A regional health service wants red cells at rural clinics within minutes, where the road takes an hour. Its drone contractor needs a fixed-wing delivery drone that one person launches by hand. It flies to the clinic, drops a medical parcel by parachute and flies home without retrimming. The contractor adapts each aeroplane to one route, carries it by pickup and repairs it in a small workshop, so parts that wear or break must be replaceable there.

The usual load is a 300 ml red-cell unit of 350 g, folded to 67 × 154 × 33.5 mm. The parcel must stay aboard if power fails. The crew must be able to make the propellers dead while radios, controls and release still work. Landing is on short grass, without a runway. Flights are in dry weather, but the aeroplane stands in the sun between them. The contractor already charges four-cell lithium packs with XT60 plugs.

| Need | Target or limit |
|---|---|
| Volume | 30 a year |
| Parcel with packaging and parachute | up to 0.6 kg |
| Take-off mass | at most 4.0 kg |
| Longest piece in transport | 2.2 m |
| Supply | 14.8 V |
| Round trip, drop halfway | 16 km |
| Time to the clinic, 8 km | at most 12 min |
| Stall speed | at most 11 m/s |
| Pull-out | 5 g |
| Parcel clear of the aeroplane after the command | within 1 s |
| Shock on the blood bag at landing | at most 100 g |
| Thrower's grip to turning propeller | at least 60 mm |
| Landing attitude without damage | up to 10° nose-up |
| Hottest parts when parked | 70 °C |
| Price, without ground station | about €3,000 |

## Design

**What the throw, the pull-out and the drop demand**

I plan on 2.9 kg. The drawn pieces add up to 3.1 kg, or 3.2 kg with leads. Paint, glue and a full parcel bring about 3.4 kg, which I use for loads. At 5 g the wing lifts 3.4 × 9.81 × 5 = 167 N.

**1. A wing slow enough to throw**

The wing is 2,000 mm in span with a constant 258 mm chord, so 0.516 m². With a lift coefficient of 1.2 it stalls at √(2 × 33.4 / (1.225 × 0.516 × 1.2)) = 9.4 m/s. One aerofoil serves the whole span, so the ribs share one basic outline.

A two-piece wing would pack shorter, but its joint would have to carry the largest bending moment. The pickup takes 2.2 m, so the wing stays whole and comes off the fuselage.

**2. Propellers that survive a belly landing**

One nose propeller with the same disc area as two of 267 mm would be 378 mm across. On a nose centred 70 mm above the skids, it would reach 119 mm into the ground. Two propellers on the wing, 171 mm up, clear the ground by 37 mm in a level landing. They also leave the nose free for the battery.

The blades' rear edges stay about 67 mm ahead of the grip pads. These pads back the skin on both sides at y 44 to 104, around the centre of gravity.

Each 750 rpm/V motor drives its 10.5 × 5 propeller directly. At 10,300 rpm the pitch speed is 0.127 × 172 = 22 m/s, enough for a 14 m/s cruise. A fresh pack gives 23 A × 16 V = 368 W, or about 0.27 N·m at 80% efficiency. The motor gives 0.28 N·m at peak and 0.18 N·m continuously, but is rated 350 W, so the flight controller must cap the throttle. Full power is for launch and climb.

**3. A parcel that leaves without upsetting the balance**

Hung outside, the parcel's 78 × 68 mm front would add about 0.7 N of drag at 15 m/s, over a tenth of the total. It therefore lies in a belly bay, its middle at y 72. The loaded centre of gravity is estimated at 32% of the chord, y 83. Dropping 0.6 kg moves it by 0.6 × 11 / 2.8 = 2.4 mm.

Two nylon doors carry the parcel on rails 9 to 13 mm from their hinges. One servo works both through a star and two links. Shut, the links stand 5° past centre against a stop, so the parcel's weight holds them without power. A servo and latch for each door could open one side only.

A full parcel puts about 2.5 N in each link. Passing centre takes roughly 0.01 N·m, and the servo stalls at 0.18 N·m. Its 167° turn takes 0.28 s at 600°/s, and falling 170 mm takes 0.19 s.

Each door is 211 mm long with 1 mm free at each end. Nylon grows about 211 × 50 × 0.0001 = 1.1 mm between 20 and 70 °C, and printing scatters by about 0.6 mm. Both fit in the 2 mm, so the doors do not jam.

**4. A soft arrival for the blood**

A 0.7 m parachute lowers the usual 0.47 kg parcel at about 5 m/s. Under the bag lies a 20 mm foam grid with some 4,900 mm² of web. At 60 kPa it pushes with 295 N, which is 86 g on a 350 g bag and needs 15 mm of crush. At three quarters of its depth the foam stiffens, so the peak may pass 100 g: a larger parachute or deeper pad must ease the stop.

**5. Carrying 5 g through a thin wing**

Half the lift acts 0.5 m out. Less about 11 N·m of relief from the wing's and motors' own weight, the root sees 31 N·m. A 16 × 15 mm carbon tube alone would reach 340 MPa. With a 600 mm doubler glued inside it reaches 31,000 × 8 / 1,266 = 196 MPa. At the doubler's end the single tube sees about 175 MPa. My limit is 240 MPa.

Four M4 aluminium bolts, reached through the bay, hold the wing. At 5 g the fuselage pulls on them with about 30 N each on average. Tightening to 0.5 N·m gives some 625 N, so 12 mm washers and flanged guides keep the plywood below 7 MPa.

**6. Control surfaces that do not twist away**

The tail surfaces are open 6 mm foam frames, skinned with glass cloth on the bias. Tubes wrapped at 45° carry twist in tailplane and elevator, and flat carbon strips carry the tailplane's bending.

At 24 m/s and full throw the elevator needs about 353 × 0.574 × 0.061² × 0.25 = 0.19 N·m. A 10 mm arm and a 19 mm horn lever raise the servo's 0.18 N·m to 0.34.

| Surface | Needed (estimate) | Stalled | Continuous |
|---|---|---|---|
| Aileron | 0.07 N·m | 0.23 | 0.08 |
| Elevator | 0.19 N·m | 0.34 | 0.11 |
| Rudder | 0.07 N·m | 0.20 | 0.07 |

**7. Dead propellers, live radios**

A loop plug breaks only the motors' plus lead. The servo and avionics rails have their own taps and fuses. The plug sits in a side well about 257 mm behind the propellers and ends below the skin, so the throwing hand slides over it.

The 8,000 mAh pack holds 118 Wh. Using 80% over 16 km allows 95 × 3,600 / 16,000 = 21 N of electrical effort. At a lift-to-drag ratio of 6 and 45% efficiency, flight takes about 12.4 N.

**8. Thirty aeroplanes do not pay for moulds**

Fuselage moulds at, say, €9,000 would add €300 to each of the first year's aeroplanes, a tenth of the price. I choose processes that need simple plugs at most.

**Making**

- Fuselage halves, wing shell, ailerons and tail frames: routed structural foam. Room corners are rounded for the cutter.
- Formers, main ribs, deck and walls: laser-cut birch plywood, located by tabs. Light foam ribs support the wing skins between them.
- Wing skins: foam between layers of glass cloth, which are cut flat. The cone liners are laid over a plug.
- Sixteen kinds of fitting, among them doors, skids and horns: PA12 printed from powder. Closed cells get holes to empty them.
- Motor mounts: laser-cut 5052 aluminium.
- Short pushrods: threaded stainless wire. The long elevator rod is a carbon tube with steel ends.
- Bought: motors, controllers, servos, carbon tubes, hinges, ball links and the electronics, except the power board, which is made for this aeroplane.

**Assembly and service**

1. Fit boards and elevator servo to the deck, then build bay, formers and spine round it, with the door and rudder servos.
2. Close the lined fuselage halves over the frame. Screw on the skids from inside the bay. Add tail skid, tailplane, fin, elevator and rudder.
3. Thread the ribs on the spars, add the lower skins, tie the leads to the main spar and glue on the shell.
4. Screw on the hatches with controllers, sensors and aileron servos. Fit cowls, ailerons and motors.
5. Join the wing's three plugs and tighten its four captive bolts.
6. Load the parcel and hang the doors, with the aeroplane on its back and the arming plug out. In service the doors stay on, and their servo opens them for loading. Fit battery and propellers, and put in the arming plug last.

Motors come off from the front. If the door servo dies, four outside screws free the doors.

Glued, a worn skid would have to be cut free, so three screws hold each one, reached from inside the bay with an angled driver. Landings press the skid against the formers. To change it, the door beside it comes off first: two screws, and two pins that a soldering iron frees from their glue. The skid then comes out downwards.

**Check against the brief**

| Target | Verdict |
|---|---|
| 30 a year | Processes suit it, without costly moulds; hours per aeroplane still to be worked out |
| 0.6 kg parcel | Met by calculation for carriage and release; see the pad below |
| 4.0 kg | Met: about 3.4 kg, or 3.5 kg with weight in the nose |
| 2.2 m | Met: wing 2.0 m, fuselage 1.15 m |
| 14.8 V, XT60 | Met |
| 16 km; 8 km in 12 min | To be tested; 9.5 min at 14 m/s |
| Stall 11 m/s | 9.4 m/s calculated; to be tested |
| 5 g | Spar and bolts meet it by calculation; whole wing to be tested |
| Clear in 1 s | About 0.5 s calculated; to be tested |
| 100 g shock | Not shown: 86 g only until the foam stiffens; parachute or pad to be changed, then drop-tested |
| 60 mm to propeller | Missed with an average man's hand: 67 mm from the pads, but an 85 mm palm centred on their 60 mm leaves about 54 mm. A ridge on the skin must keep it back |
| 10° nose-up | Geometry clears 12°; impact to be tested |
| 70 °C | Door gaps suffice; the lithium pack must come out while parked in the sun; the rest to be tested |
| Home without retrimming | Small shift calculated; to be tested |
| Parcel stays aboard without power | Met: links past centre, against a stop |
| Propellers dead, radios and release live | Met: loop plug in the motors' lead only |
| Worn parts replaceable | Missed in part: motors, servos, propellers and the two belly skids unscrew, but the glued tail skid, tailplane, fin and control-surface hinges must be cut free. Before release, screws must hold the tail skid without weakening the web that takes the landing, bolts the tailplane and fin, and removable pins the control surfaces; the bolts' grip on the 6 mm foam is to be tested, and their weight aft has to go into the balance |
| €3,000 | Not costed; processes without costly moulds and stock servos serve it, but parts and labour must be priced |

Of the following limits I accept only the last; the others stay open:

- A 0.6 kg parcel with heavier contents would use up the crush pad. It needs a firmer one, which isn't drawn yet.
- The elevator servo holds full throw at 24 m/s only briefly, and the aileron and rudder servos have little or no margin for holding it. The flight controller must limit the throw with speed, or stronger servos go in.
- Paint and glue may move the balance to 34 or 35% of the chord. The pack cannot slide far, so the nose may need weight, to be set by weighing before the first flight.
- Motors and servos are unsealed, so rain grounds the aeroplane.

I do not accept this grip beside turning propellers: the 124 mm fuselage is wide for a small hand, and a slip could cut the thrower. The flight controller is therefore set to start the motors only after the throw, when the hand is clear. Before release, the hold is to be tested with small hands, and the launch for the throw's speed, against the 9.4 m/s stall, and the height it loses before the propellers pull.

The model still has a glued tail skid, tailplane and fin, and lacks their screws and bolts, the removable hinge pins, the ridge for the hand and the larger parachute or deeper pad.

design.py (build123d, millimetres) builds the pieces and their assembly, and ends with product, the parts list, where each made piece names the folder of its shop programs. Its other words: bodies: what moves as one, the first standing still; joins: how the copies of a body hold; joints: a tree, each at 0 in the pose drawn; stops: copies that meet at the end of a range; loops: pins that close a linkage; cables: drawn only; order: each copy with the way it comes from, and how far; show: about six seconds of the product at work; yearly: how many are made in a year; spec: the ratings, loads, sizes and flows of such a product; drives: what moves each axis; tools: tool points with their payload; balances: it walks, flies, swims or balances. Part 1 of 4:

FILE: design.py
"""Hand-launched twin-motor aeroplane that drops a medical parcel by parachute.

x runs along the span to port, y aft from the wing's leading edge, z up from the belly skids.
Wing pieces stand on the wing's flat underside, fuselage pieces on the floor."""

import functools
import math

from build123d import *


FOOT = (Align.CENTER, Align.CENTER, Align.MIN)
CUT = Mode.SUBTRACT
STARBOARD, PORT = SIDES = (-1, 1)
GLUE = 0.15  # bond line against routed foam
PLAY = 0.2  # of a tab in its slot
CLOTH, FORMED_CLOTH, RESIN = 0.1, 0.25, 0.05  # glass cloth of 25 and 62 g/m2, which weighs 50 and 125 g/m2 with its epoxy (0.5 g/cm3 as drawn), and the resin under it; drawn at the dry cloth's loft and worked as fabric
PLY, THIN_PLY, LIGHT_PLY, BEAM_PLY = 3, 2, 1.5, 6
M2_HOLE, M3_HOLE, M4_HOLE = 2.2, 3.4, 4.5
NUTS = {2: (4, 1.6, 2.2), 3: (5.5, 2.4, 4), 4: (7, 3.2, 5), 5: (8, 4.7, 6.2)}  # across flats, height to ISO 4032, height with a nylon insert
WASHERS = {4: (12, 4.3, 1), 5: (10, 5.3, 1)}  # ISO 7093 on plywood, ISO 7089 on the propeller

BELLY, BACK = 3, 143  # heights of the flat belly and of the level back
HALF_WIDTH, SHOULDER, BILGE = 62, 30, 12
CABIN = (-20, 240)  # the parallel part
NOSE_ROWS = [  # y, half width, bottom, top, shoulder radius, bilge radius
    (-225, 11, 52, 87, 3.5, 3.5),
    (-222, 19, 48, 94, 10, 6),
    (-213, 28, 43, 102, 17, 9),
    (-194, 37, 36, 111, 23, BILGE),
    (-150, 47, 22, 128, 28, BILGE),
    (-90, 57, 8, 140, SHOULDER, BILGE),
    (CABIN[0], HALF_WIDTH, BELLY, BACK, SHOULDER, BILGE),
]
CONE_ROWS = [
    (CABIN[1], HALF_WIDTH, BELLY, BACK, SHOULDER, BILGE),
    (420, 52, 21, BACK, SHOULDER, BILGE),
    (600, 42, 51, BACK, 24, BILGE),
    (720, 36, 73, BACK, 18, BILGE),
    (846, 26, 103, BACK, 12, BILGE),  # open end for the elevator rod and the cooling air
]
WALL, ROOM_FRONT, ROOM_ROUND = 3, -208, 14
SEAT_Y, SEAT_FLOOR = (12, 222), 126  # opening under the wing
NOSE_DOWELS, NOSE_DOWEL_Y = (60, 84), -217
HATCH_Y, HATCH_Z, HATCH_CORNER, HATCH_SKIN, HATCH_RIM, HATCH_GAP = (-190, -21), (42, 90), 7, 1, 3.2, 0.4  # battery hatch to port
HATCH_CROWN = (-95, 108)  # its top rises to here, so that fingers reach the straps and the plug
HATCH_VENTS, HATCH_VENT = range(-140, -60, 12), (3, 22)
HATCH_LAND, HATCH_NOTCH = 2, (-25, 76, 16)  # width of the rim that lies on the ledges; y, z and diameter of the finger notch
HATCH_TONGUE, HATCH_TONGUE_Z, LEDGE_FRONT, LEDGE = (3.6, 4.8), (58, 80), -170, (2.5, 4, 1.2)  # the tongue's depths under the skin; upper ledge: into the opening, behind the skin, thick
MAGNET_AT, MAGNET_Z, MAGNET_D, MAGNET_THICK = (53, -26), (54, 98), 6, 3  # where each pair meets, behind the pack's way in
LUG_REACH, LUG_THICK, LUG_PEG, LUG_PEG_D = 6, 5, 5, 4
GRIP_Y, GRIP_Z, GRIP_CORNER = (44, 104), (20, 104), 8  # pads behind the skin, where the thrower's hand holds
GRIP_CELLS, GRIP_WEB = (3, 4), 4  # each is a grid whose cells are smaller than a fingertip
SKID_X, SKID_RAMP, SKID_WEB, SKID_KNEE, SKID_FLANGE = (53, 58), 14, 1.5, 8.5, (12, 19)  # both bay formers stand on each skid, and its web leans on the bay wall
SKID_SCREWS = (-60, 0, 60)  # along the flange, from the bay's middle; driven from inside the bay, so that a worn skid comes out downwards
KEEL_END, KEEL_Z, KEEL_HEEL = 445, (0.8, 3), 5  # the tail skid takes a landing up to 12 degrees nose-up: its end; height of its toe and heel; the heel lies behind the cone former
KEEL_SOLE, KEEL_FLANGE, KEEL_WEB, KEEL_BAYS = (6, 1.5), (14, 0.8), 1.2, [(295, 397), (406, 432)]  # width and thickness; the flange covers the belly's seam
KEEL_TAB, KEEL_POST, KEEL_BAR = (10, 4, 2), 8, 12  # the cone former's tab: width at the skin and at its tip, floor under it; width of the post behind the rear former; depth of the former's lower bar
LINER_X, LINER_TOP = 5.5, 137  # the tail cone's liners end beside the tail skid's tab and under the spine

# Frame of birch plywood
NOSE_FORMER_Y, FRONT_FORMER_Y, BULKHEAD_Y, REAR_FORMER_Y, CONE_FORMER_Y, TAIL_FORMER_Y = -194, CABIN[0], 161, 196, 400, 758  # front faces
BAY_Y, BAY_HALF, BAY_MOUTH, BAY_SILL = (FRONT_FORMER_Y + PLY, REAR_FORMER_Y), 45.5, 56, 11
DECK_Z, TRAY_Z, SADDLE_Z, SPINE_Z = 106, 43, BACK - PLY, BACK - WALL - GLUE - LIGHT_PLY  # undersides
TAB, WALL_TABS, DECK_TABS, SADDLE_TABS, BULKHEAD_TAB, TRAY_TABS = 16, (32, 84), (-6, 49, 115, 182), (49, 115, 181), 66, (-16, 16)  # length and middles
SADDLE_TAB, SADDLE_OPENINGS = 26, [(39, 63, 172), (22, 52, 195.5), (20, 29, 56)]  # half width, y from and to
TRAY_NOSE, STRAP_Y, STRAP_WIDTH, STRAP_THICK = 33, (-150, -80), 20, 1.2  # half width of the tray's front end
BATTERY_STOP, SPINE_TAB = (40, 25, 12), 14  # the stop leaves 146 for the pack
SPINE_EDGE = [(REAR_FORMER_Y + PLY, 26), (350, 26), (420, 20), (620, 20), (835, 12)]  # y, half width
SPINE_WINDOWS = [(232, 304), (314, 388), (416, 484), (494, 562), (624, 716), (772, 826)]
LONGERON, LONGERON_ENDS = 5, [(40, REAR_FORMER_Y - 2, 22), (18, TAIL_FORMER_Y + 5, 97)]
BOLT_X, BOLT_Y, WING_PINS = 31, (49, 187), (22, 208)  # four aluminium M4 wing bolts from inside the bay, before and behind the lift, and two dowels
BOLT_LENGTH, BOLT_RING = 60, (3.8, 1)  # heads under the deck; the O-ring that keeps each bolt
BOLT_GUIDE = (9, 13, 1.5, 6.2)  # stem, flanges, their thickness, spigot: at 0.5 N m no plywood in the stack bears over 7 MPa
BOLTS = [(side * BOLT_X, y) for y in BOLT_Y for side in SIDES]

# Bay doors and parcel
DOOR_HINGE_X, DOOR_RADIUS, DOOR_SKIN, DOOR_SEAM, DOOR_KNUCKLE, DOOR_PIN = 49, 3.5, 0.8, 1.2, 8, 16
DOOR_GAP = 1  # at each end: room for the printing's scatter, for the nylon's growth in the heat, and for the trailing static line
DOOR_HINGE_Z, DOOR_TOP, DOOR_PIN_HOLE, DOOR_RIBS = BELLY + DOOR_RADIUS, BELLY + 2 * DOOR_RADIUS, 2.1, (25, 72, 119)
DOOR_HINGES = [(side * DOOR_HINGE_X, DOOR_HINGE_Z) for side in SIDES]
DOOR_TONGUE, DOOR_SILL = 13, 18  # at each end a tongue shuts against the former, which is solid up to the sill
DOOR_RAIL = (36, 40, 0.5)  # the parcel lies on a rail close to each hinge: x from and to, height
DOOR_LUG_X, DOOR_LUG_Z, DOOR_SPACER, DOOR_SPACER_D = 29, 15, 8, 5  # lug, and the port link's offset
STAR_RADIUS, STAR_THICK, STAR_SPREAD, STAR_OVER, STAR_TURN = 16, 2, 30, 5, 167  # shut, both links stand 5 degrees past centre, against a stop
STOP_POST, STOP_WIDTH = (20.5, 25.5), 7  # the stop's post stands outside the star's circle
DOOR_SCREWS, DOOR_SEAT, DOOR_RECESS = 16, 3, (4.6, 2)  # each lug is screwed on from outside, so a dead servo does not lock the bay; pitch, depth of its bosses, room for the heads
DOOR_SLOT = 1  # the lug's inner boss locates it; the outer one and its screw lie in a slot that is this much longer
PARCEL, PARCEL_Y, PARCEL_WALL, PARCEL_CORNER, PARCEL_LID, PARCEL_SPIGOT = (78, 165, 62), 72, 5, 12, 6, 3  # its diagonal is shorter than the bay, so it cannot wedge
PARCEL_PAD, PARCEL_GIRTHS, GROOVE = 20, (-52, 52), (21, 1.5, 8)  # crush depth; the two girth straps; width, depth and flank radius of the straps' grooves
PAD_CELLS, PAD_WEB, LID_RIM = (3, 8), 4, 5  # the crush pad is a grid, whose webs fold; the lid's spigot is a rim
GUIDE_Y, GUIDE_PLAY = (46, 102), 0.5  # rails on the bay walls
STOP_Z, STOP_TAB_Z, MULLION = (56, 68, 80), 68, 5  # foot, knee and top of the end stops, which let go after 8 mm of fall; half width of the posts that carry them
STOP_X, SERVO_WAY = 25, (20, 38, 98)  # the rear stops stand beside the window through which the door servo comes out: half width, z from and to
CHUTE, LINE_EYE, LINE_HOOK = (70, 140, 19.5), (-35, 35, 4), (7, 18, 1.2)  # packed parachute; x, z and diameter of the eye for its static line, low in the bulkhead; the line's hook
PEEL_STRIP, PEEL_EYE, BAND_GAP = (25, 150), 3, 2  # a strip of hook tape joins the ends of both parachute bands; it has an eyelet at each end

# Wing
SPAN, CHORD, TIP_BEVEL = 2000, 258, 45
AEROFOIL = [(8, 60), (35, 22), (180, 0), (405, -26)]  # tangent arcs from the flat underside over the nose: radius, slope at the end
AILERON_X, AILERON_Y, AILERON_END, AILERON_NOSE, AILERON_EDGE = (296, 920), 230, 266, 6, 1.5
WING_SKIN, LOWER_CORE, LOWER_SKIN = 1.5, 1, LIGHT_PLY  # both skins are a foam core between two layers of cloth; the lower one's rebate is as deep as a hatch is thick
CELL_Y, CELL_END, CELL_CORNER, REBATE = (12, 216), 950, 6, 3
SLOT_CUTTER = (63, 4, 13)  # hollows the nose, the trailing edge and the tips from inside the cell, layer by layer: diameter, width and neck
HOLLOW_Y, HOLLOW_FLOOR, HOLLOW_WALL, HOLLOW_LAYERS = (4, 227, 240), 3, 2, 8  # how far they reach in the nose, before an aileron and between the ailerons
COVER_SLOPES, LINER_SLOPES = (135, -25), (22, -18)  # where the cloth on the shell and the cloth in it begin and end
MAIN_SPAR, REAR_SPAR = (80, 19, 16, 15, 1860), (200, 11.5, 6, 5, 1500)  # y, z, outside, bore and length of the carbon tubes
SPAR_DOUBLER = (14.9, 14, 600)  # a telescoping tube, glued into the main spar's middle: a pull-out of 5 g stresses neither over 240 MPa
ROOT_RIB_X, TIP_RIB_X, SKIN_RIB_X, SERVO_MOUNT_X, PLATE_HALF = 47, 924, (56, 115, 340, 725, 825), 590, 52  # inner faces
RIB_WINDOWS, RIB_CHORDS, RIB_TABS, RIB_TAB = [(24, 66), (94, 186)], (7.5, 6), (40, 190), 10  # lower and upper chord; tabs stand in the lower skin, which spaces the ribs
BEAM_WIDTH, BEAM_TAB, BEAM_Z, LEAD_HOLE = 16, 12, LOWER_SKIN + BEAM_PLY, (-35, 35, 64, 172)
PLATE_WINDOWS = [(10, 41, 16, 35), (10, 41, 200, 213)]  # on each side of a dowel, over the saddle: x and y from and to
AILERON_CHIN = 5  # radius of the nose's lower edge
AILERON_SERVO, AILERON_HINGES, AILERON_NOTCH = (150, 11.5), (340, 520, 700, 880), 10.5  # y and z of the output; x of the hinges and depth of their notches
STROBE, STROBE_AT, STROBE_SEAT = (12, 7, 4.5), (-885, 224), 13
STROBE_LEAD = 40  # slope of the hole for its lead
SENSOR_AT, PITOT_AT, AIRSPEED_AT = (470, 128), (483, 128), (458, 128)
WING_HATCH_EDGE, HATCH_LUG, HATCH_BOSS, TAPPING = 5, (14, 3, 1), (5.5, 6.5, 1.7), (2.2, 8)  # screw to edge; width, reach, thickness; diameter, height, pilot; screw
HATCH_PEG = (3, 3.75)  # diameter and height of the peg by which a lug hangs in its rib
SERVO_MOUNT, SERVO_MOUNT_TAB = (40, 21), 8

# Nacelles
MOTOR_X, MOTOR_Z, NACELLE_WIDTH, NACELLE_END, NOTCH_CORNER = 210, 28, 60, 100, 6
COWL_LINE, COWL_SKIN = [(1, 49), (11, 54), (29, 56.5), (58, 52.5), (NACELLE_END, 40)], 1.2
CHEEK_BOW, CHEEK_FOOT = (-3, 30), (5, LOWER_SKIN)
FIREWALL_Y, FIREWALL_TOP, FIREWALL_TABS = 51, 51, [(8, 18), (38, 51)]
CROSS_HOLES, CROSS_THICK, STANDOFF = (38, 28), 2, 18
MOUNT_PLATE, CLINCH_NUT = (12, 4, 1.5), (6.3, 1.5, 4.2, 0.9)  # pads, bar and thickness of the plates on both faces of a firewall; diameter and height of an M3 nut's body and shank
ESC, ESC_Y = (25, 68, 8.7), 130
VENTS, VENT_Y = (-16, 0, 16), (176, 210)  # cooling air leaves under the wing

# Motor 3536 and propeller 10.5 x 5
MOTOR_D, MOTOR_BASE, MOTOR_CAN, MOTOR_CONE, MOTOR_NOSE_D, MOTOR_SEAT, MOTOR_STUD = 35, 4, 29, 42, 20, 56, 18
MOTOR_HOLES = [(-12.5, 0), (12.5, 0), (0, -9.5), (0, 9.5)]  # 19 x 25 cross of M3
STATOR_D, STATOR_Z, BEARING_Z, MOTOR_LEADS = 28, (10, 24), (0, 23), 18
PROPELLER_D, PROPELLER_PITCH, HUB_D, HUB_THICK = 267, 127, 14, 9
BLADE = [  # radius, chord, thickness, and how far the chord's middle trails
    (5, 9, 7, 0), (16, 14, 4.5, 2), (34, 22, 3.2, 5), (58, 29, 2.6, 7.5), (84, 28, 2, 7.5), (108, 21, 1.4, 5.5), (125, 11, 1, 2.5), (PROPELLER_D / 2, 3, 0.6, 1),
]
PROPELLER_POSE = {STARBOARD: 23, PORT: 47}

# Tail
TAIL_THICK, TAIL_EDGE, HINGE_GAP = 6, 2, 0.7
TAIL_HALF, TAIL_NOSE, TAIL_SWEEP, TAIL_CORNER = 287, 713, 10, 45
ELEVATOR_Y, ELEVATOR_END, ELEVATOR_CORNER = 861, 922, 12
FIN_TOE, FIN_SLOPE = (490, BACK + 2.5), 11
FIN_LINE = [(270, 42), (185, 63), (200, 37), (105, 0)]  # tangent arcs of the leading edge: radius, slope at the end
RUDDER_FOOT, RUDDER_RAKE, RUDDER_CHORD, RUDDER_CORNER, RUDDER_LIFT = 787, 9, 52, 14, 1.5
TAIL_LAP, TAIL_RIB, TAIL_ROUND = 4.5, 1.4, 3.2  # open frames, skinned on both faces with cloth on the bias, which laps each bay; a rib leaves that wall each side of its spar or hinge
TAILPLANE_PANEL_X, ELEVATOR_PANEL_X, FIN_PANEL_Y, RUDDER_PANEL = 21, 13, 520, 28  # the skins begin beside the fuselage and the horns
TONGUE_Y, TONGUE_Z = (728, 750), 134
TAIL_TUBE, TAIL_SPARS, TAIL_SPAR_LENGTH = (5, 4), (774, 838), 460  # tubes wrapped at 45 degrees carry the twist: the elevator keeps 90% of its effect at 24 m/s
SPAR_CAP, SPAR_CAP_Y = (5, 0.5), 806  # a strip of lengthwise fibre in each face carries the bending: 25 N on the tail lift its tips by 5
TORQUE_TUBE_AFT = 23  # behind the elevator's hinge line, above the horn's foot
FIN_TUBE, FIN_SPAR_Y, FIN_SPAR_Z = (4, 3), TAIL_FORMER_Y + PLY / 2, (92, 337)  # it runs down through both bars of the tail former
ELEVATOR_HINGES, RUDDER_HINGES, RUDDER_HORN = (-240, -80, 80, 240), (36, 103, 170), 15  # along the hinge lines
RUDDER_SERVO = (10, 594)
ELEVATOR_SERVO_Y, ELEVATOR_ROD_X = 174, -8  # the rod passes beside the fin spar
GUARD_X, GUARD_Y, GUARD_TOP, GUARD_WALL = (-27, -19.5, 1), (160.5, 195), 133.5, 0.9  # hood over the elevator's arm and link: x of its front wall's end, its skirt and its side
GUARD_FOOT, GUARD_PEG, GUARD_SCREW = (14, 1.5), (4.5, 168), (11.5, 189)  # its nut is reached from the bay, past the door's links

# Hinges, horns and links
HINGE_D, HINGE_FIXED, HINGE_MOVING, HINGE_NOTCH, HINGE_HOLE = 3, 19, 11, (5, 2.5), 3.1
HORN_HEIGHT, HORN_THICK, HORN_FOOT, HORN_PEGS, HORN_PEG = 16, 1.5, (8, 4, 27, 1.2), (8, 18), (3, 3.5)
BALL_D, BALL_FOOT, BALL_TOP, SOCKET_D, SOCKET_THREAD, ROD_D, ROD_THREAD = 4.8, 3.5, 2.7, 7, (4.5, 15), 2, 13  # 4.8 mm ball links on M2
ROD_SHORT, ROD_END, ROD_END_GLUED = 6, 40, 20  # a rod stops short of each ball; steel ends of the carbon rod

# Micro servo: ears on z = 0, output along z
SERVO_CASE, SERVO_EARS, SERVO_EAR, SERVO_HOLES = (22.8, 12.2), 32.3, 2.5, 27.8
SERVO_UP, SERVO_DOWN, SERVO_AXIS, SERVO_COLLAR, SERVO_SPLINE = 6.8, 15.9, 6.1, (11.6, 4), 4.8
SERVO_KEEPER, LEAD_NOTCH = (-25, 19.5, 18), (1.5, 3.2)  # from, to and width; depth and width of the lead's way through a servo's window
LEAD_WAY, CLAMP_SCREW, CLAMP = (3, 4), 7.5, (12, 8, 4.3)  # where the nuts are glued in, the lead has a wider way and the screw stands back from the case; length, width and height of its clamp
ARM_TOP, ARM_THICK, SHORT_ARM, LONG_ARM = 15, 1.5, 10, 17

# Electrics
BATTERY, BATTERY_Y, FUSE, FUSE_AT = (60, 140, 40), -118, (12, 41, 8), (40.5, 106)  # each motor's MIDI fuse lies on the wing plate
XT60, XT60_PITCH, BATTERY_SOCKET = (16, 8.2, 16), 7.2, (18, -71)  # the mated pair is stowed on the pack's rear strap
ARMING_SOCKET, ARMING_FLANGE, ARMING_HOLES, ARMING_SEAT = (226, 96), (34, 16, 2.5), 25, 11  # XT60E in the port side, 260 behind the propellers
ARMING_GRIP, ARMING_SCREW, ARMING_BOSS = (10, 4, 2.5), (2.9, 9.5), (7, 8, 2.2)  # height of the plug's grip, radius and depth of its waist; diameter, height and pilot of a boss
WELL, WELL_WALL, WELL_FLOOR, WELL_RAKE, WELL_CORNER = (60, 22, 25), 1, 1.5, 12, 4.5  # the plug ends 2 under the skin, so the thrower's hand slides over it; length, height and depth of its well
CONTROLLER, CONTROLLER_Y, CONTROLLER_HOLES, CONTROLLER_SPACER, GROMMET = 38, 72, 30.5, 5, 4
CONTROLLER_PORTS = [("Position", -15, 5, 90), ("Output", 0, 15, 0), ("Signal", 15, 5.8, 90), ("Sensor", 15, -5.8, 90), ("Sensor", -5.8, -15, 0), ("Sensor", 5.8, -15, 0)]  # kind, x, y, turn: the four looms, then both radios
BOARD, BOARD_Y, BOARD_HOLES, BOARD_SPACER = (80, 64, 1.6), 128, (72, 56), 4
MOTOR_SOCKETS, BATTERY_PADS = {STARBOARD: (-22, 22), PORT: (-4, 22)}, [(27, 22), (36, 13)]  # on the board
SERVO_SOCKETS, ROOT_SOCKET = [(-31.5, -16), (22.5, -16), (31.5, -16)], (0, -16)  # elevator, doors, rudder; all the wing's small leads
LOOM_SOCKETS = {"Position": (-25, -26), "Output": (-6.5, -26), "Signal": (13, -26), "Sensor": (26, -26)}  # satellite receiver; eight outputs; supply, volts and current; airspeed
GH_WAYS, GH_PITCH, GH_ENDS, GH_SECTION = {"Position": 7, "Output": 10, "Signal": 6, "Sensor": 4}, 1.25, 4.5, (4.25, 4.2)  # JST GH: each pin-out has its own pin count, so no loom fits another's socket
TAP_PADS, TAP_PAD_HOLE = [(-20, 9.5), (29, 9.5)], 1.15  # feeds of the two 5 V converters
XT30_PITCH, XT30_HOLE, LEAD_PAD_HOLE, PLUG_GRIP = 5, 2.7, 3.75, 0.03
XT30, PH3, PUD24 = (5.2, 10.2, 12), (7.9, 4.5, 6), (26, 8.3, 9.6)  # AMASS XT30, JST PH and PUD housings
TIE_X, TIE, TIE_HEAD, TIE_BUNDLE = 26, (2.5, 1), (5, 4.7, 3.6), (11, 5)  # each side's leads are tied to the main spar: width and thickness; the bundle's place behind the spar and its radius
RECEIVER, TELEMETRY, SATELLITE, AIRSPEED, PITOT_MAST = (26, 16, 6), (30, 22, 8), (32, 32, 10), (16, 20, 9), 10
RECEIVER_AT, TELEMETRY_Z, PITOT_PORTS = (-6, 40), 104, 5  # the receiver lies under the saddle's opening, the radio faces the battery hatch; pitch of the two hoses

# Fluted dowel 6 x 25
DOWEL_D = 6  # diameter, and the drill's
DOWEL_L = 25  # length
DOWEL_FLUTES = 12  # glue flutes round the dowel (0: plain)
DOWEL_FLUTE_R = 0.4  # radius of a flute, which is also its depth
DOWEL_CHAMFER = 1  # chamfer at both ends

# Places that follow from the sizes
SERVO_MIDDLE = SERVO_AXIS - SERVO_CASE[0] / 2
DECK_TOP, SPINE_TOP, TRAY_TOP, TAIL_TOP = DECK_Z + THIN_PLY, SPINE_Z + LIGHT_PLY, TRAY_Z + THIN_PLY, BACK + TAIL_THICK
AILERON_AXIS = (AILERON_Y + HINGE_GAP + AILERON_NOSE, AILERON_NOSE)
TAIL_SETBACK = HINGE_GAP + TAIL_THICK / 2
ELEVATOR_AXIS = (ELEVATOR_Y + TAIL_SETBACK, BACK + TAIL_THICK / 2)
TORQUE_TUBE_Y = ELEVATOR_AXIS[0] + TORQUE_TUBE_AFT
HORN_REACH = HORN_THICK / 2 + BALL_FOOT
AILERON_ROD_X = SERVO_MOUNT_X + THIN_PLY + ARM_TOP + BALL_FOOT
ELEVATOR_ROD_Z = DECK_TOP + ARM_TOP + BALL_FOOT
BOARD_Z = DECK_TOP + BOARD_SPACER
GH = {kind: (GH_PITCH * (ways - 1) + GH_ENDS, *GH_SECTION) for kind, ways in GH_WAYS.items()}
WING_HATCHES = {  # under the port wing: middle, size, and for each screw the edge (inner -1, outer 1) and the place along it
    "controller": ((MOTOR_X, ESC_Y), (42, 76), [(-1, 0), (1, 0)]),
    "sensor": (SENSOR_AT, (42, 60), [(-1, -25), (1, 25)]),
    "servo": ((SERVO_MOUNT_X + 8, AILERON_SERVO[0] + SERVO_MIDDLE), (50, 60), [(-1, -25), (-1, 25), (1, -25), (1, 25)]),
}
CHEEK_HALF = NACELLE_WIDTH / 2 - GLUE - THIN_PLY  # between the cheeks
LUG_TAIL = CHEEK_HALF - WING_HATCHES["controller"][1][0] / 2 + WING_HATCH_EDGE  # from a hatch screw to the rib beside it
CHEEK_X = (MOTOR_X - CHEEK_HALF - THIN_PLY, MOTOR_X + CHEEK_HALF)
RIB_X = [*[x + edge * (size[0] / 2 - WING_HATCH_EDGE + LUG_TAIL) - LIGHT_PLY * (edge < 0) for (x, _), size, _ in map(WING_HATCHES.get, ("sensor", "servo")) for edge in SIDES], TIP_RIB_X]
PARCEL_TOP = PARCEL[2] + PARCEL_LID
MOTOR_Y = FIREWALL_Y - MOUNT_PLATE[2] - STANDOFF - CROSS_THICK
BAY_END, WELL_X = REAR_FORMER_Y + PLY, HALF_WIDTH - WELL[2]
LINER_Y = (BAY_END + GLUE, TAIL_FORMER_Y - GLUE)
CORE_Z, FIN_GROOVE = (LOWER_SKIN - LOWER_CORE) / 2, (TAIL_THICK + FIN_TUBE[0]) / 2


def sin(degrees):
    return math.sin(math.radians(degrees))


def cos(degrees):
    return math.cos(math.radians(degrees))


def tan(degrees):
    return math.tan(math.radians(degrees))


DOOR_SERVO_Z = DOOR_LUG_Z + DOOR_LUG_X / tan(STAR_SPREAD)
DOOR_LINK_Y = {side: REAR_FORMER_Y - ARM_TOP - BALL_FOOT - DOOR_SPACER * (side == PORT) for side in SIDES}
FIN_TURNS = [(radius, start, end) for (_, start), (radius, end) in zip([(0, FIN_SLOPE), *FIN_LINE], FIN_LINE)]
FIN_TOP = FIN_TOE[1] + sum(radius * abs(cos(start) - cos(end)) for radius, start, end in FIN_TURNS)
RUDDER_UP, RUDDER_AFT = Vector(0, sin(RUDDER_RAKE), cos(RUDDER_RAKE)), Vector(0, cos(RUDDER_RAKE), -sin(RUDDER_RAKE))
RUDDER_AXIS = Vector(0, RUDDER_FOOT + TAIL_SETBACK / cos(RUDDER_RAKE), TAIL_TOP)


# ---- Features that many pieces share

def patch(u0, u1, v0, v1, radius=0, mode=Mode.ADD):
    """A rectangle between limits, in the sketch at hand."""
    with Locations(((u0 + u1) / 2, (v0 + v1) / 2)):
        if radius:
            RectangleRounded(abs(u1 - u0), abs(v1 - v0), radius, mode=mode)
        else:
            Rectangle(abs(u1 - u0), abs(v1 - v0), mode=mode)


def block(x0, x1, y0, y1, z0, z1, mode=Mode.ADD):
    with Locations(((x0 + x1) / 2, (y0 + y1) / 2, (z0 + z1) / 2)):
        Box(abs(x1 - x0), abs(y1 - y0), abs(z1 - z0), mode=mode)


def pillar(diameter, z0, z1, mode=Mode.ADD):
    with Locations((0, 0, z0)):
        Cylinder(diameter / 2, z1 - z0, align=FOOT, mode=mode)


def holes(diameter, *places):
    with Locations(*places):
        Circle(diameter / 2, mode=CUT)


def slot(u0, u1, v0, v1):
    """The room for a tab between these limits."""
    patch(min(u0, u1) - PLAY / 2, max(u0, u1) + PLAY / 2, min(v0, v1) - PLAY / 2, max(v0, v1) + PLAY / 2, mode=CUT)


def cells(width, length, counts, web):
    """A grid of openings in a pad of that size, with a web between them and round them."""
    pitches = [(size - web) / count for size, count in zip((width, length), counts)]
    with GridLocations(*pitches, *counts):
        RectangleRounded(*[pitch - web for pitch in pitches], web, mode=CUT)


def about(middle, length=TAB):
    return middle - length / 2, middle + length / 2


def drilled(mouth, way, diameter, depth):
    """A blind hole with the point of a 118 degree drill."""
    with BuildPart() as hole:
        with BuildSketch(Plane.XZ):
            Polygon((0, -2), (diameter / 2, -2), (diameter / 2, depth), (0, depth + diameter / 2 / tan(59)), (0, 0), align=None)
        revolve(axis=Axis.Z)
    return Plane(mouth, z_dir=way) * hole.part


def servo_screws(clamped):
    """Along a servo: in the far ear, and in the ear at the lead or behind it."""
    far, near = about(SERVO_MIDDLE, SERVO_HOLES)
    return [(far, 0), (SERVO_AXIS + CLAMP_SCREW if clamped else near, 0)]


def servo_window(clamped):
    depth, width = LEAD_WAY if clamped else LEAD_NOTCH
    slot(*about(SERVO_MIDDLE, SERVO_CASE[0]), *about(0, SERVO_CASE[1]))
    slot(SERVO_AXIS, SERVO_AXIS + depth, *about(0, width))


def servo_seat(u, v, turn, clamped=False):
    """Window, way for the lead and screw holes for a micro servo whose output stands at u, v."""
    with Locations(Location((u, v), turn)):
        servo_window(clamped)
        holes(M2_HOLE, *servo_screws(clamped))


# ---- Fuselage skin

def faired(rows, count, level):
    """Rows at even steps on curves through the given ones; at the end named by level (0 or -1) they run parallel to y."""
    steps = [math.hypot(b[0] - a[0], 3 * (b[1] - a[1])) for a, b in zip(rows, rows[1:])]
    rates = [[(v - u) / h for u, v in zip(a, b)] for a, b, h in zip(rows, rows[1:], steps)]
    slopes = [rates[0], *([2 * p * q / (p + q) if p * q > 0 else 0 for p, q in zip(a, b)] for a, b in zip(rates, rates[1:])), rates[-1]]
    slopes[level] = [slopes[level][0], 0, 0, 0, 0, 0]
    out = []
    for i in range(count):
        s, k = i * sum(steps) / (count - 1), 0
        while k < len(steps) - 1 and s > steps[k]:
            s, k = s - steps[k], k + 1
        t, h = s / steps[k], steps[k]
        out.append(tuple((1 + 2 * t) * (1 - t) ** 2 * a + t * (1 - t) ** 2 * h * p + t * t * (3 - 2 * t) * b + t * t * (t - 1) * h * q for a, b, p, q in zip(rows[k], rows[k + 1], slopes[k], slopes[k + 1])))
    return out


@functools.cache
def fine_rows():
    return faired(NOSE_ROWS, 200, -1) + faired(CONE_ROWS, 200, 0)


def row_at(y, inset=0):
    """The fuselage's section at a station, or what lies inside a wall of that thickness."""
    rows = fine_rows()
    a, b = next(((a, b) for a, b in zip(rows, rows[1:]) if b[0] > y + 1e-6), rows[-2:])
    rate = [(v - u) / (b[0] - a[0]) for u, v in zip(a, b)]
    _, half, bottom, top, shoulder, bilge = [u + r * (y - a[0]) for u, r in zip(a, rate)]
    side, floor, roof = [inset * math.hypot(1, r) for r in rate[1:4]]
    return (y, half - side, bottom + floor, top - roof, shoulder - inset, bilge - inset)


def half_section(half, bottom, top, shoulder, bilge, seam=0):
    with BuildSketch() as section:
        with BuildLine():
            Polyline((half - shoulder, top), (seam, top), (seam, bottom), (half - bilge, bottom))
            RadiusArc((half - bilge, bottom), (half, bottom + bilge), -bilge)
            Line((half, bottom + bilge), (half, top - shoulder))
            RadiusArc((half, top - shoulder), (half - shoulder, top), -shoulder)
        make_face()
    return section.sketch


def lofted(rows, seam=0):
    sections = [Plane.XZ.offset(-row[0]) * half_section(*row[1:], seam) for row in rows]
    with BuildPart() as body:
        loft(sections)
    return body.part


def hull(lengths, seam=0):
    """The port half of a body: lofted lengths before and behind the parallel cabin."""
    lofts = [lofted(rows, seam) for rows in lengths]
    cabin = Plane.XZ.offset(-CABIN[1]) * half_section(*lengths[-1][0][1:], seam)
    with BuildPart() as body:
        add(lofts[-1])
        extrude(cabin, CABIN[1] - CABIN[0], dir=(0, -1, 0))
        add(lofts[:-1])
    return body.part


def skin_rows():
    return [faired(NOSE_ROWS, 16, -1), faired(CONE_ROWS, 15, 0)]


def room_rows():
    """Rows of the room inside the wall; its front end is rounded off, so that a ball mill reaches all of it."""
    def stations(first, last, count):
        return [row_at(first + (last - first) * k / (count - 1), WALL) for k in range(count)]

    front, cabin = [], row_at(0, WALL)[1:]
    for turn in (2, *range(10, 91, 10)):
        y, half, bottom, top, shoulder, bilge = row_at(ROOM_FRONT + ROOM_ROUND * (1 - cos(turn)), WALL)
        edge = ROOM_ROUND * (1 - sin(turn))
        front.append((y, half - edge, bottom + edge, top - edge, shoulder - edge / 2, bilge))
    nose = front[-1:] + stations(front[-1][0], CABIN[0], 21)[1:-1] + [(CABIN[0], *cabin)]
    return [front, nose, [(CABIN[1], *cabin)] + stations(CABIN[1], CONE_ROWS[-1][0] + 1, 15)[1:]]


def seam_notches(side):
    """Openings that reach in from the seam: depth, y from and to, z from and to."""
    notches = [
        (BAY_MOUTH, FRONT_FORMER_Y - GLUE, REAR_FORMER_Y + PLY + GLUE, BELLY - 8, BELLY + BILGE + 4),  # bay mouth
        (BAY_HALF + LIGHT_PLY + GLUE, SEAT_Y[0] - GLUE, SEAT_Y[1] + GLUE, SEAT_FLOOR, BACK + 8),  # wing seat
        (TAIL_THICK / 2 + GLUE, TONGUE_Y[0] - GLUE, FIN_SPAR_Y + FIN_TUBE[0] / 2 + GLUE, SPINE_Z - 6, BACK + 8),  # fin's tongue and spar
        (KEEL_POST / 2 + GLUE, BAY_END - 12, BAY_END + PLY + GLUE, BELLY - 8, BELLY + WALL + 8),  # tail skid's post
        (KEEL_TAB[0] / 2 + GLUE, *about(CONE_FORMER_Y + PLY / 2, 13), *about(row_at(CONE_FORMER_Y)[2] + WALL / 2, 21)),  # cone former's tab
    ]
    x, y = RUDDER_SERVO
    servo = (x + SERVO_CASE[1] / 2 + 0.5, y + SERVO_MIDDLE - SERVO_EARS / 2 - 0.5, y + SERVO_AXIS + CLAMP[0] + 0.5, SPINE_Z - 6, BACK + 8)
    return notches + [servo] * (side == PORT)


def hatch_outline(inset=0):
    with BuildSketch() as outline:
        Polygon((HATCH_Y[0], HATCH_Z[0]), (HATCH_Y[1], HATCH_Z[0]), (HATCH_Y[1], HATCH_CROWN[1]), HATCH_CROWN, (HATCH_Y[0], HATCH_Z[1]), align=None)
        fillet(outline.vertices(), HATCH_CORNER)
        if inset:
            offset(amount=-inset)
    return outline.sketch


def well_outline(inset=0):
    with BuildSketch() as outline:
        patch(BAY_END + inset, BAY_END + WELL[0] - inset, *about(ARMING_SOCKET[1], WELL[1] - 2 * inset), WELL_CORNER - inset)
    return outline.sketch


def side_windows():
    """Openings in the port wall, for the battery and the arming well"""
    return [hatch_outline(), well_outline(-GLUE)]


@functools.cache
def bare_half():
    skin, room = hull(skin_rows()), hull(room_rows(), -1)
    with BuildPart() as half:
        add(skin)
        add(room, mode=CUT)
        with BuildSketch(Plane.YZ):
            with Locations(*[(NOSE_DOWEL_Y, z) for z in NOSE_DOWELS]):
                Circle(DOWEL_D / 2 + 0.05)
        extrude(amount=DOWEL_L / 2 + 0.5, mode=CUT)
        for depth, *limits in seam_notches(STARBOARD):
            block(-1, depth, *limits, mode=CUT)
    return half.part


def make_port_half():
    shell, windows = bare_half(), side_windows()
    with BuildPart() as half:
        add(shell)
        block(-1, *seam_notches(PORT)[-1], mode=CUT)
        with BuildSketch(Plane.YZ.offset(HALF_WIDTH / 2 - 2)):
            add(windows)
        extrude(amount=HALF_WIDTH, mode=CUT)
    return half.part


def make_starboard_half():
    shell = bare_half()
    with BuildPart() as half:
        add(shell)
        mirror(about=Plane.YZ, mode=Mode.REPLACE)
    return half.part


def liner_body(depth, seam=0):
    """All that lies deeper than this under the outer face of the tail cone's port liner; it runs on past both ends."""
    first, last = LINER_Y[0] - 8, LINER_Y[1] + 8
    return lofted([row_at(first + (last - first) * k / 23, WALL + GLUE + depth) for k in range(24)], seam)


def bare_liner():  # cloth inside the tail cone, where a finger or a stone would stretch the foam
    outer, inner = liner_body(0), liner_body(FORMED_CLOTH, -1)
    with BuildPart() as liner:
        add(outer)
        add(inner, mode=CUT)
        block(LINER_X, HALF_WIDTH, *LINER_Y, 0, LINER_TOP, Mode.INTERSECT)
    return liner.part


def make_port_liner():
    cloth, window = bare_liner(), well_outline(-GLUE)
    with BuildPart() as liner:
        add(cloth)
        extrude(Plane.YZ * window, HALF_WIDTH, dir=(1, 0, 0), mode=CUT)
    return liner.part


def make_starboard_liner():
    cloth = bare_liner()
    with BuildPart() as liner:
        add(cloth)
        mirror(about=Plane.YZ, mode=Mode.REPLACE)
    return liner.part


def make_cabin_liner():  # cloth inside the flat side between the bay formers, round the grip pad
    with BuildPart() as liner:
        with BuildSketch():
            patch(BAY_Y[0] + GLUE, BAY_Y[1] - GLUE, BELLY + BILGE, BACK - SHOULDER)
            patch(GRIP_Y[0] - GLUE, GRIP_Y[1] + GLUE, GRIP_Z[0] - GLUE, GRIP_Z[1] + GLUE, GRIP_CORNER + GLUE, CUT)
        extrude(amount=CLOTH)
    return liner.part


def well_peg():
    return (HALF_WIDTH - 3 * WALL, ARMING_SOCKET[1])


def well_body(inset, floor, rim):
    """The well, or its hollow: straight where it passes the skin, with a raked rear wall below."""
    outline, back, knee = well_outline(inset), BAY_END + WELL[0] - inset, HALF_WIDTH - WALL - 1
    with BuildPart() as body:
        extrude(Plane.YZ.offset(floor) * outline, rim - floor, dir=(1, 0, 0))
        with BuildSketch():
            Polygon((floor, BAY_END), (rim, BAY_END), (rim, back), (knee, back), (floor, back - WELL_RAKE), align=None)
        extrude(amount=BACK, mode=Mode.INTERSECT)
    return body.part


def make_arming_well():  # pegged and glued to the rear former; its rim lines the opening in the skin
    (boss, height, pilot), (x, z) = ARMING_BOSS, well_peg()
    outside, hollow = well_body(0, WELL_X - WELL_FLOOR, HALF_WIDTH - 0.3), well_body(WELL_WALL, WELL_X, HALF_WIDTH)
    with BuildPart() as well:
        add(outside)
        add(hollow, mode=CUT)
        with Locations(Plane((x, BAY_END, z), z_dir=(0, -1, 0))):
            pillar(LUG_PEG_D, 0, PLY)
        chamfer(well.edges().group_by(Axis.Y)[0], 0.4)
        with Locations(Plane((WELL_X, *ARMING_SOCKET), x_dir=(0, 1, 0), z_dir=(1, 0, 0))):
            block(*about(0, XT60[0] + 2 * PLAY), *about(0, XT60[1] + 2 * PLAY), -WELL_FLOOR, 0, CUT)
            with Locations(*[(u, 0) for u in about(0, ARMING_HOLES)]):
                pillar(boss, -height, 0)
                pillar(pilot, -height, 0, CUT)
    return well.part


def flank(inset):
    """All that lies outside the port side of the nose, moved in by inset."""
    line = [(row_at(y)[1] - inset, y) for y in range(HATCH_Y[0] - 10, CABIN[0] + 1, 10)] + [(HALF_WIDTH - inset, CABIN[0] + 5)]
    with BuildPart() as outside:
        with BuildSketch():
            with BuildLine():
                Spline(*line)
                Polyline(line[-1], (2 * HALF_WIDTH, line[-1][1]), (2 * HALF_WIDTH, line[0][1]), line[0])
            make_face()
        extrude(amount=BACK)
    return outside.part


def layer(outline, outer, inner):
    """What lies within an outline on the port side of the nose, between two depths under the skin."""
    deep, shallow = flank(inner), flank(outer)
    with BuildPart() as skin:
        extrude(Plane.YZ * outline, HALF_WIDTH + 1, dir=(1, 0, 0))
        add(deep, mode=Mode.INTERSECT)
        add(shallow, mode=CUT)
    return skin.part


def make_hatch():  # its tongue goes under the skin at the nose former, its rim lies on the tray's edge and the ledge, and two magnets hold its rear end
    with BuildSketch() as root:
        patch(HATCH_Y[0] + HATCH_GAP, HATCH_Y[0] + HATCH_GAP + HATCH_LAND, *HATCH_TONGUE_Z)
    with BuildSketch() as blade:
        patch(NOSE_FORMER_Y + HATCH_GAP, HATCH_Y[0] + HATCH_GAP + 1, *HATCH_TONGUE_Z)
    rim, hollow = layer(hatch_outline(HATCH_GAP), -1, HATCH_RIM), layer(hatch_outline(HATCH_GAP + HATCH_LAND), HATCH_SKIN, HATCH_RIM + 1)
    tongue, outside = [layer(root.sketch, HATCH_SKIN + 1, HATCH_TONGUE[1]), layer(blade.sketch, *HATCH_TONGUE)], flank(0)
    with BuildPart() as hatch:
        add(rim)
        add(hollow, mode=CUT)
        add(tongue)
        for z in MAGNET_Z:
            with Locations(Plane((*MAGNET_AT, z), z_dir=(1, 0, 0))):
                pillar(MAGNET_D + 2.6, 0, 12)
                pillar(MAGNET_D + 0.2, 0, MAGNET_THICK, CUT)
        add(outside, mode=CUT)
        with BuildSketch(Plane.YZ):
            with Locations(*[(y, sum(HATCH_TONGUE_Z) / 2) for y in HATCH_VENTS]):
                SlotOverall(*HATCH_VENT[::-1], rotation=90)
            with Locations(HATCH_NOTCH[:2]):
                Circle(HATCH_NOTCH[2] / 2)
        extrude(amount=HALF_WIDTH + 1, mode=CUT)
    return hatch.part


def make_hatch_ledge():  # glued behind the opening's upper edge, which it also guards
    into, behind, thick = LEDGE
    rise = (HATCH_CROWN[1] - HATCH_Z[1]) / (HATCH_CROWN[0] - HATCH_Y[0])
    edge = [(LEDGE_FRONT, HATCH_Z[1] + rise * (LEDGE_FRONT - HATCH_Y[0])), HATCH_CROWN, (FRONT_FORMER_Y, HATCH_CROWN[1])]
    with BuildSketch() as band:
        Polygon(*[(y, z - into) for y, z in edge], *[(y, z + behind) for y, z in edge[::-1]], align=None)
    return layer(band.sketch, HATCH_RIM, HATCH_RIM + thick)


def make_magnet_lug():  # on its former's face at y = 0, with the magnet's face at x = 0
    with BuildPart() as lug:
        block(-LUG_THICK, 0, 0, LUG_REACH + 4.5, -5, 5)
        block(-2 * LUG_THICK, 0, 0, 2, -8, 8)
        with Locations(Plane((-LUG_PEG, 0, 0), z_dir=(0, -1, 0))):
            pillar(LUG_PEG_D, 0, PLY)
        chamfer(lug.edges().group_by(Axis.Y)[0], 0.4)
        with Locations(Plane((0, LUG_REACH, 0), z_dir=(-1, 0, 0))):
            pillar(MAGNET_D + 0.2, 0, MAGNET_THICK, CUT)
    return lug.part


def make_grip_pad():  # fills the room between the bay wall and the skin
    with BuildPart() as pad:
        with BuildSketch():
            patch(*GRIP_Y, *GRIP_Z, GRIP_CORNER)
            with Locations((sum(GRIP_Y) / 2, sum(GRIP_Z) / 2)):
                cells(GRIP_Y[1] - GRIP_Y[0], GRIP_Z[1] - GRIP_Z[0], GRIP_CELLS, GRIP_WEB)
        extrude(amount=HALF_WIDTH - WALL - BAY_HALF - LIGHT_PLY)
    return pad.part


def make_skid():  # the port one, about the middle of the bay
    length, top, web, wall = BAY_Y[1] - BAY_Y[0], BELLY, BAY_MOUTH - GLUE, BAY_HALF + LIGHT_PLY
    boss, height, pilot = HATCH_BOSS
    heel, toe, rise = length / 2 + PLY, length / 2 + PLY + SKID_RAMP, web - wall - 1
    with BuildPart() as skid:
        with BuildSketch(Plane.YZ.offset(SKID_X[0])):
            Polygon((-heel, 0), (heel, 0), (toe, top - 1), (toe, top), (-toe, top), (-toe, top - 1), align=None)
        extrude(amount=SKID_X[1] - SKID_X[0])
        with BuildSketch(Plane.XZ):
            Polygon((web - SKID_WEB, top), (web, top), (web, SKID_KNEE), (wall + 1, SKID_KNEE + rise), (wall + 1, SKID_KNEE + rise - 2), (web - SKID_WEB, SKID_KNEE + SKID_WEB - 2), align=None)
            patch(wall, wall + 1, *SKID_FLANGE)
        extrude(amount=length / 2 - GLUE, both=True)
        for y in SKID_SCREWS:
            with Locations(Plane((wall, y, sum(SKID_FLANGE) / 2), z_dir=(1, 0, 0))):
                pillar(boss, 0, height)
                pillar(pilot, 0, height, CUT)
    return skid.part


def under_belly(depth):
    """A line along the belly's seam, from the bay to the tail skid's end."""
    return [(y, row_at(y)[2] - GLUE - depth) for y in (BAY_END + (KEEL_END - BAY_END) * k / 16 for k in range(17))]


def keel_tab(play=0):
    """The cone former's foot, which stands in the tail skid."""
    (root, tip, floor), belly = KEEL_TAB, row_at(CONE_FORMER_Y)[2] - GLUE
    side = [(tip / 2 + play, KEEL_Z[1] + floor), (root / 2 + play, belly - 2), (root / 2 + play, belly + 2 * WALL)]
    with BuildSketch() as tab:
        Polygon(*side, *[(-x, z) for x, z in side[::-1]], align=None)
    return tab.sketch

def make_tail_skid():  # a keel on the belly's seam; a landing goes from its heel into the cone former
    (width, sole), (flange, thick), tab = KEEL_SOLE, KEEL_FLANGE, keel_tab(PLAY / 2)
    top, under, belly = under_belly(0), under_belly(thick), row_at(CONE_FORMER_Y)[2] - GLUE - thick / 2
    runner = [under[0], (BAY_END + SKID_RAMP, KEEL_Z[0]), (CONE_FORMER_Y + PLY + KEEL_HEEL, KEEL_Z[1]), under[-1]]
    with BuildSketch(Plane.YZ) as band:
        with BuildLine():
            Spline(*top)
            Spline(*under)
            Line(top[0], under[0])
            Line(top[-1], under[-1])
        make_face()
    with BuildSketch(Plane.YZ) as side:
        with BuildLine():
            Spline(*under)
            Polyline(*runner)
        make_face()
    with BuildSketch() as bays:
        for span in KEEL_BAYS:
            patch(*span, 0, BACK)
        add(side.sketch_local, mode=Mode.INTERSECT)
        Polygon(*[(y, z + sole) for y, z in runner], (KEEL_END, 0), (BAY_END, 0), align=None, mode=CUT)
    with BuildPart() as skid:
        extrude(side.sketch, width / 2, both=True)
        for way in SIDES:
            extrude(Plane.YZ.offset(way * KEEL_WEB / 2) * bays.sketch, width, dir=(way, 0, 0), mode=CUT)
        extrude(band.sketch, flange / 2, both=True)
        block(*about(0, KEEL_POST), BAY_END, BAY_END + PLY, BELLY - thick, DOOR_SILL)
        with BuildSketch(Plane.XZ.offset(-CONE_FORMER_Y - PLY / 2)):
            Polygon((-width / 2, KEEL_Z[1]), (width / 2, KEEL_Z[1]), (flange / 2, belly - 2), (flange / 2, belly), (-flange / 2, belly), (-flange / 2, belly - 2), align=None)
        extrude(amount=PLY, both=True)
        extrude(Plane.XZ.offset(-CONE_FORMER_Y - PLY / 2) * tab, (PLY + PLAY) / 2, both=True, mode=CUT)
    return skid.part


# ---- Frame

def former_outline(y, inset=0):
    """The room's section at the narrower face of a former, less the bond line."""
    half, bottom, top, shoulder, bilge = min(row_at(y, WALL), row_at(y + PLY, WALL), key=lambda row: row[1])[1:]
    edge = GLUE + inset
    port = half_section(half - edge, bottom + edge, top - edge, shoulder - edge, max(bilge - edge, 4))
    with BuildSketch() as outline:
        add(port)
        mirror(about=Plane.YZ)
    return outline.sketch


def bay_former_outline():
    section = former_outline(0)
    with BuildSketch() as outline:
        add(section)
        patch(-BAY_MOUTH + GLUE, BAY_MOUTH - GLUE, BELLY, BELLY + BILGE)
        patch(-DOOR_TONGUE - 1, DOOR_TONGUE + 1, 0, DOOR_TOP + 2 * PLAY, mode=CUT)
        holes(DOOR_PIN_HOLE, *DOOR_HINGES)
        for side in SIDES:
            for z in WALL_TABS:  # the laser cuts no narrower slot here; deck and bulkhead hold the wall against its outer side
                slot(side * (BAY_HALF + LIGHT_PLY - THIN_PLY), side * (BAY_HALF + LIGHT_PLY), *about(z))
    return outline.sketch


def longeron_at(y, side):
    a, b = (Vector(side * x, station, z) for x, station, z in LONGERON_ENDS)
    return a + (b - a) * ((y - a.Y) / (b.Y - a.Y))


def longeron_seats(y):
    for side in SIDES:
        a, b = longeron_at(y, side), longeron_at(y + PLY, side)
        slot(min(a.X, b.X) - LONGERON / 2, max(a.X, b.X) + LONGERON / 2, a.Z - LONGERON / 2, b.Z + LONGERON / 2)


def make_nose_former():
    section = former_outline(NOSE_FORMER_Y)
    with BuildPart() as former:
        with BuildSketch():
            add(section)
            patch(-19, 19, TRAY_TOP + 10, 96, 8, CUT)
            for x in TRAY_TABS:
                slot(*about(x), TRAY_Z, TRAY_TOP)
            patch(row_at(NOSE_FORMER_Y)[1] - HATCH_TONGUE[1] - HATCH_GAP, HALF_WIDTH, HATCH_TONGUE_Z[0] - 1, HATCH_TONGUE_Z[1] + 1, mode=CUT)
        extrude(amount=PLY)
    return former.part


def make_front_former():
    section = bay_former_outline()
    with BuildPart() as former:
        with BuildSketch():
            add(section)
            for window in ((-38, 38, DOOR_SILL, TRAY_Z - 7), *[(side * MULLION, side * 36, TRAY_TOP + 8, DECK_Z - 7) for side in SIDES], (-36, 36, DECK_TOP + 7, 131)):
                patch(*window, 6, CUT)
            slot(*about(0, PLY), *about(STOP_TAB_Z))
            for x in TRAY_TABS:
                slot(*about(x), TRAY_Z, TRAY_TOP)
            slot(*about(0), DECK_Z, DECK_TOP)
            holes(LUG_PEG_D + PLAY, *[(MAGNET_AT[0] - LUG_PEG, z) for z in MAGNET_Z])
        extrude(amount=PLY)
    return former.part


def make_rear_former():
    section = bay_former_outline()
    with BuildPart() as former:
        with BuildSketch():
            add(section)
            patch(-BAY_HALF, BAY_HALF, SEAT_FLOOR, SADDLE_Z)
            for window in ((-38, -14, 46, 66), (14, 38, 46, DECK_Z - 7), (-22, 22, DOOR_SILL, 37), (-36, 36, DECK_TOP + 4, 132)):
                patch(*window, 6, CUT)
            servo_seat(0, DOOR_SERVO_Z, 90 + STAR_OVER, clamped=True)
            holes(LUG_PEG_D + PLAY, well_peg())
            with Locations(Location((0, DOOR_SERVO_Z), 90 + STAR_SPREAD + STAR_OVER)):
                slot(*STOP_POST, DOOR_SPACER_D / 2, DOOR_SPACER_D / 2 + STOP_WIDTH)
            slot(*about(0), DECK_Z, DECK_TOP)
            slot(*about(0), SPINE_Z, SADDLE_Z + 1)
            longeron_seats(REAR_FORMER_Y)
        extrude(amount=PLY)
    return former.part


def cone_former(y, at_fin):
    section, window, floor, tab = former_outline(y, 0 if at_fin else FORMED_CLOTH + GLUE), former_outline(y, 7), row_at(y, WALL)[2], keel_tab()
    with BuildPart() as former:
        with BuildSketch():
            add(section)
            add(window, mode=CUT)
            for side in SIDES:  # a gusset round each longeron
                seat = longeron_at(y, side)
                patch(side * (abs(seat.X) - 7), side * (row_at(y, WALL)[1] - 6), floor + 6, seat.Z + 8)
            if at_fin:  # the fin's spar bears in the upper bar and in the lower
                patch(*about(0, 2 * LONGERON_ENDS[1][0]), floor + 6, FIN_SPAR_Z[0] + 9)
                patch(*about(0, FIN_TUBE[0] + 0.1), FIN_SPAR_Z[0], BACK, mode=CUT)
            else:  # foot on the tail skid, and guide for the elevator rod
                add(tab)
                patch(*about(0, 2 * LONGERON_ENDS[0][0]), floor + 6, floor + KEEL_BAR)
                patch(*about(ELEVATOR_ROD_X, 22), ELEVATOR_ROD_Z - 10, SPINE_Z, 4)
                holes(12, (ELEVATOR_ROD_X, ELEVATOR_ROD_Z - 0.5))
            longeron_seats(y)
            for side in SIDES:
                patch(side * SPINE_TAB / 2, side * (spine_half(y) + PLAY), SPINE_Z, BACK, mode=CUT)
        extrude(amount=PLY)
    return former.part


def make_cone_former():
    return cone_former(CONE_FORMER_Y, False)


def make_tail_former():
    return cone_former(TAIL_FORMER_Y, True)


def make_longeron():  # spruce 5 x 5
    with BuildPart() as longeron:
        Box(LONGERON, LONGERON, longeron_length(), align=FOOT)
    return longeron.part


def longeron_length():
    return round(math.dist(*LONGERON_ENDS))


def make_bay_wall():
    with BuildPart() as wall:
        with BuildSketch():
            patch(*BAY_Y, BAY_SILL, SEAT_FLOOR + 4)
            patch(SEAT_Y[0], BAY_Y[1], SEAT_FLOOR, SADDLE_Z)
            for z in WALL_TABS:
                patch(BAY_Y[0] - PLY, BAY_Y[1] + PLY, *about(z))
            for y in SADDLE_TABS:
                patch(*about(y, SADDLE_TAB), SADDLE_Z, BACK)
            posts = [BAY_Y[0] + 3, *GUIDE_Y, BULKHEAD_Y + THIN_PLY / 2, BAY_Y[1] - 2]
            for front, back in zip(posts, posts[1:]):
                patch(front + 6, back - 6, BAY_SILL + 9, DECK_Z - 8, 7, CUT)
            for y in GUIDE_Y:
                for z in WALL_TABS:
                    slot(*about(y, PLY), *about(z))
            for span in ((22, 60), (68, 110), (120, 166)):
                patch(*span, DECK_TOP + 7, SADDLE_Z - 8, 7, CUT)
            for y in DECK_TABS:
                slot(*about(y), DECK_Z, DECK_TOP)
            slot(BULKHEAD_Y, BULKHEAD_Y + THIN_PLY, *about(BULKHEAD_TAB))
            holes(TAPPING[0] + PLAY, *[(sum(BAY_Y) / 2 + y, sum(SKID_FLANGE) / 2) for y in SKID_SCREWS])
        extrude(amount=LIGHT_PLY)
    return wall.part


def make_parcel_guide():  # a rail on the port bay wall, with a lead-in at its foot
    face, foot = PARCEL[0] / 2 + GUIDE_PLAY, BAY_SILL + 1
    with BuildPart() as guide:
        with BuildSketch():
            Polygon((BAY_HALF, foot), (BAY_HALF, DECK_Z - 6), (face, DECK_Z - 6), (face, foot + 8), (BAY_HALF - 2, foot), align=None)
            for z in WALL_TABS:
                patch(BAY_HALF, BAY_HALF + LIGHT_PLY, *about(z))
        extrude(amount=PLY)
    return guide.part


def make_parcel_stop():  # holds the parcel's end, with a lead-in at its foot
    (foot, knee, top), reach = STOP_Z, (BULKHEAD_Y - BAY_Y[0] - PARCEL[1]) / 2 - GUIDE_PLAY
    with BuildPart() as stop:
        with BuildSketch():
            Polygon((0, foot), (reach, knee), (reach, top), (0, top), align=None)
            patch(-THIN_PLY, 0, *about(STOP_TAB_Z))
        extrude(amount=PLY)
    return stop.part


def make_bulkhead():  # keeps the parcel off the door links
    with BuildPart() as bulkhead:
        with BuildSketch():
            patch(-BAY_HALF, BAY_HALF, DOOR_LUG_Z + 15, DECK_Z)
            patch(-BAY_HALF - LIGHT_PLY, BAY_HALF + LIGHT_PLY, *about(BULKHEAD_TAB))
            patch(-SERVO_WAY[0], *SERVO_WAY, 6, CUT)
            for side in SIDES:
                patch(side * (STOP_X + 6), side * (BAY_HALF - 6), SERVO_WAY[1] + 6, SERVO_WAY[2], 3, CUT)
                slot(*about(side * STOP_X, PLY), *about(STOP_TAB_Z))
            holes(LINE_EYE[2], LINE_EYE[:2])
        extrude(amount=THIN_PLY)
    return bulkhead.part


def corners(middle_y, across, along):
    return [(x, y) for x in about(0, across) for y in about(middle_y, along)]


def make_deck():  # the wing bolts pull on it, and its tabs lie in closed slots of the walls and formers
    with BuildPart() as deck:
        with BuildSketch():
            patch(-BAY_HALF, BAY_HALF, *BAY_Y)
            patch(*about(0), BAY_Y[0] - PLY, BAY_Y[1] + PLY)
            for y in DECK_TABS:
                patch(-BAY_HALF - LIGHT_PLY, BAY_HALF + LIGHT_PLY, *about(y))
            holes(M3_HOLE, *corners(CONTROLLER_Y, CONTROLLER_HOLES, CONTROLLER_HOLES), *corners(BOARD_Y, *BOARD_HOLES))
            holes(M4_HOLE, *BOLTS)
            patch(-34, 34, -6, 24, 7, CUT)
            holes(20, (0, CONTROLLER_Y))
            patch(-28, 28, *about(BOARD_Y, 48), 7, CUT)
            patch(-39, -29, BULKHEAD_Y + 7, BOLT_Y[1] - 10, 3, CUT)
            holes(M2_HOLE, GUARD_SCREW)
            holes(LUG_PEG_D + PLAY, GUARD_PEG)
            servo_seat(ELEVATOR_ROD_X - SHORT_ARM, ELEVATOR_SERVO_Y, -90)
        extrude(amount=THIN_PLY)
    return deck.part


def make_bolt_guide():  # stands on the deck with one flange, and carries the saddle on the other
    (stem, flange, thick, spigot), height = BOLT_GUIDE, SADDLE_Z - DECK_TOP
    foot = [(flange / 2, 0), (flange / 2, thick), (stem / 2, thick + (flange - stem) / 2)]
    with BuildPart() as guide:
        with BuildSketch(Plane.XZ):
            Polygon((0, 0), *foot, *[(radius, height - z) for radius, z in foot[::-1]], (0, height), align=None)
        revolve(axis=Axis.Z)
        pillar(spigot, height, height + PLY - PLAY)
        chamfer(guide.edges().group_by(Axis.Z)[-1], 0.3)
        pillar(M4_HOLE, 0, height + PLY, CUT)
        pillar(BOLT_RING[0] + 2 * BOLT_RING[1] + PLAY, 0, BOLT_RING[1] + PLAY, CUT)
    return guide.part


def make_battery_stop():
    with BuildPart() as stop:
        with BuildSketch():
            patch(*about(0, BATTERY_STOP[0]), -BATTERY_STOP[1], 0, 2)
        extrude(amount=BATTERY_STOP[2])
    return stop.part
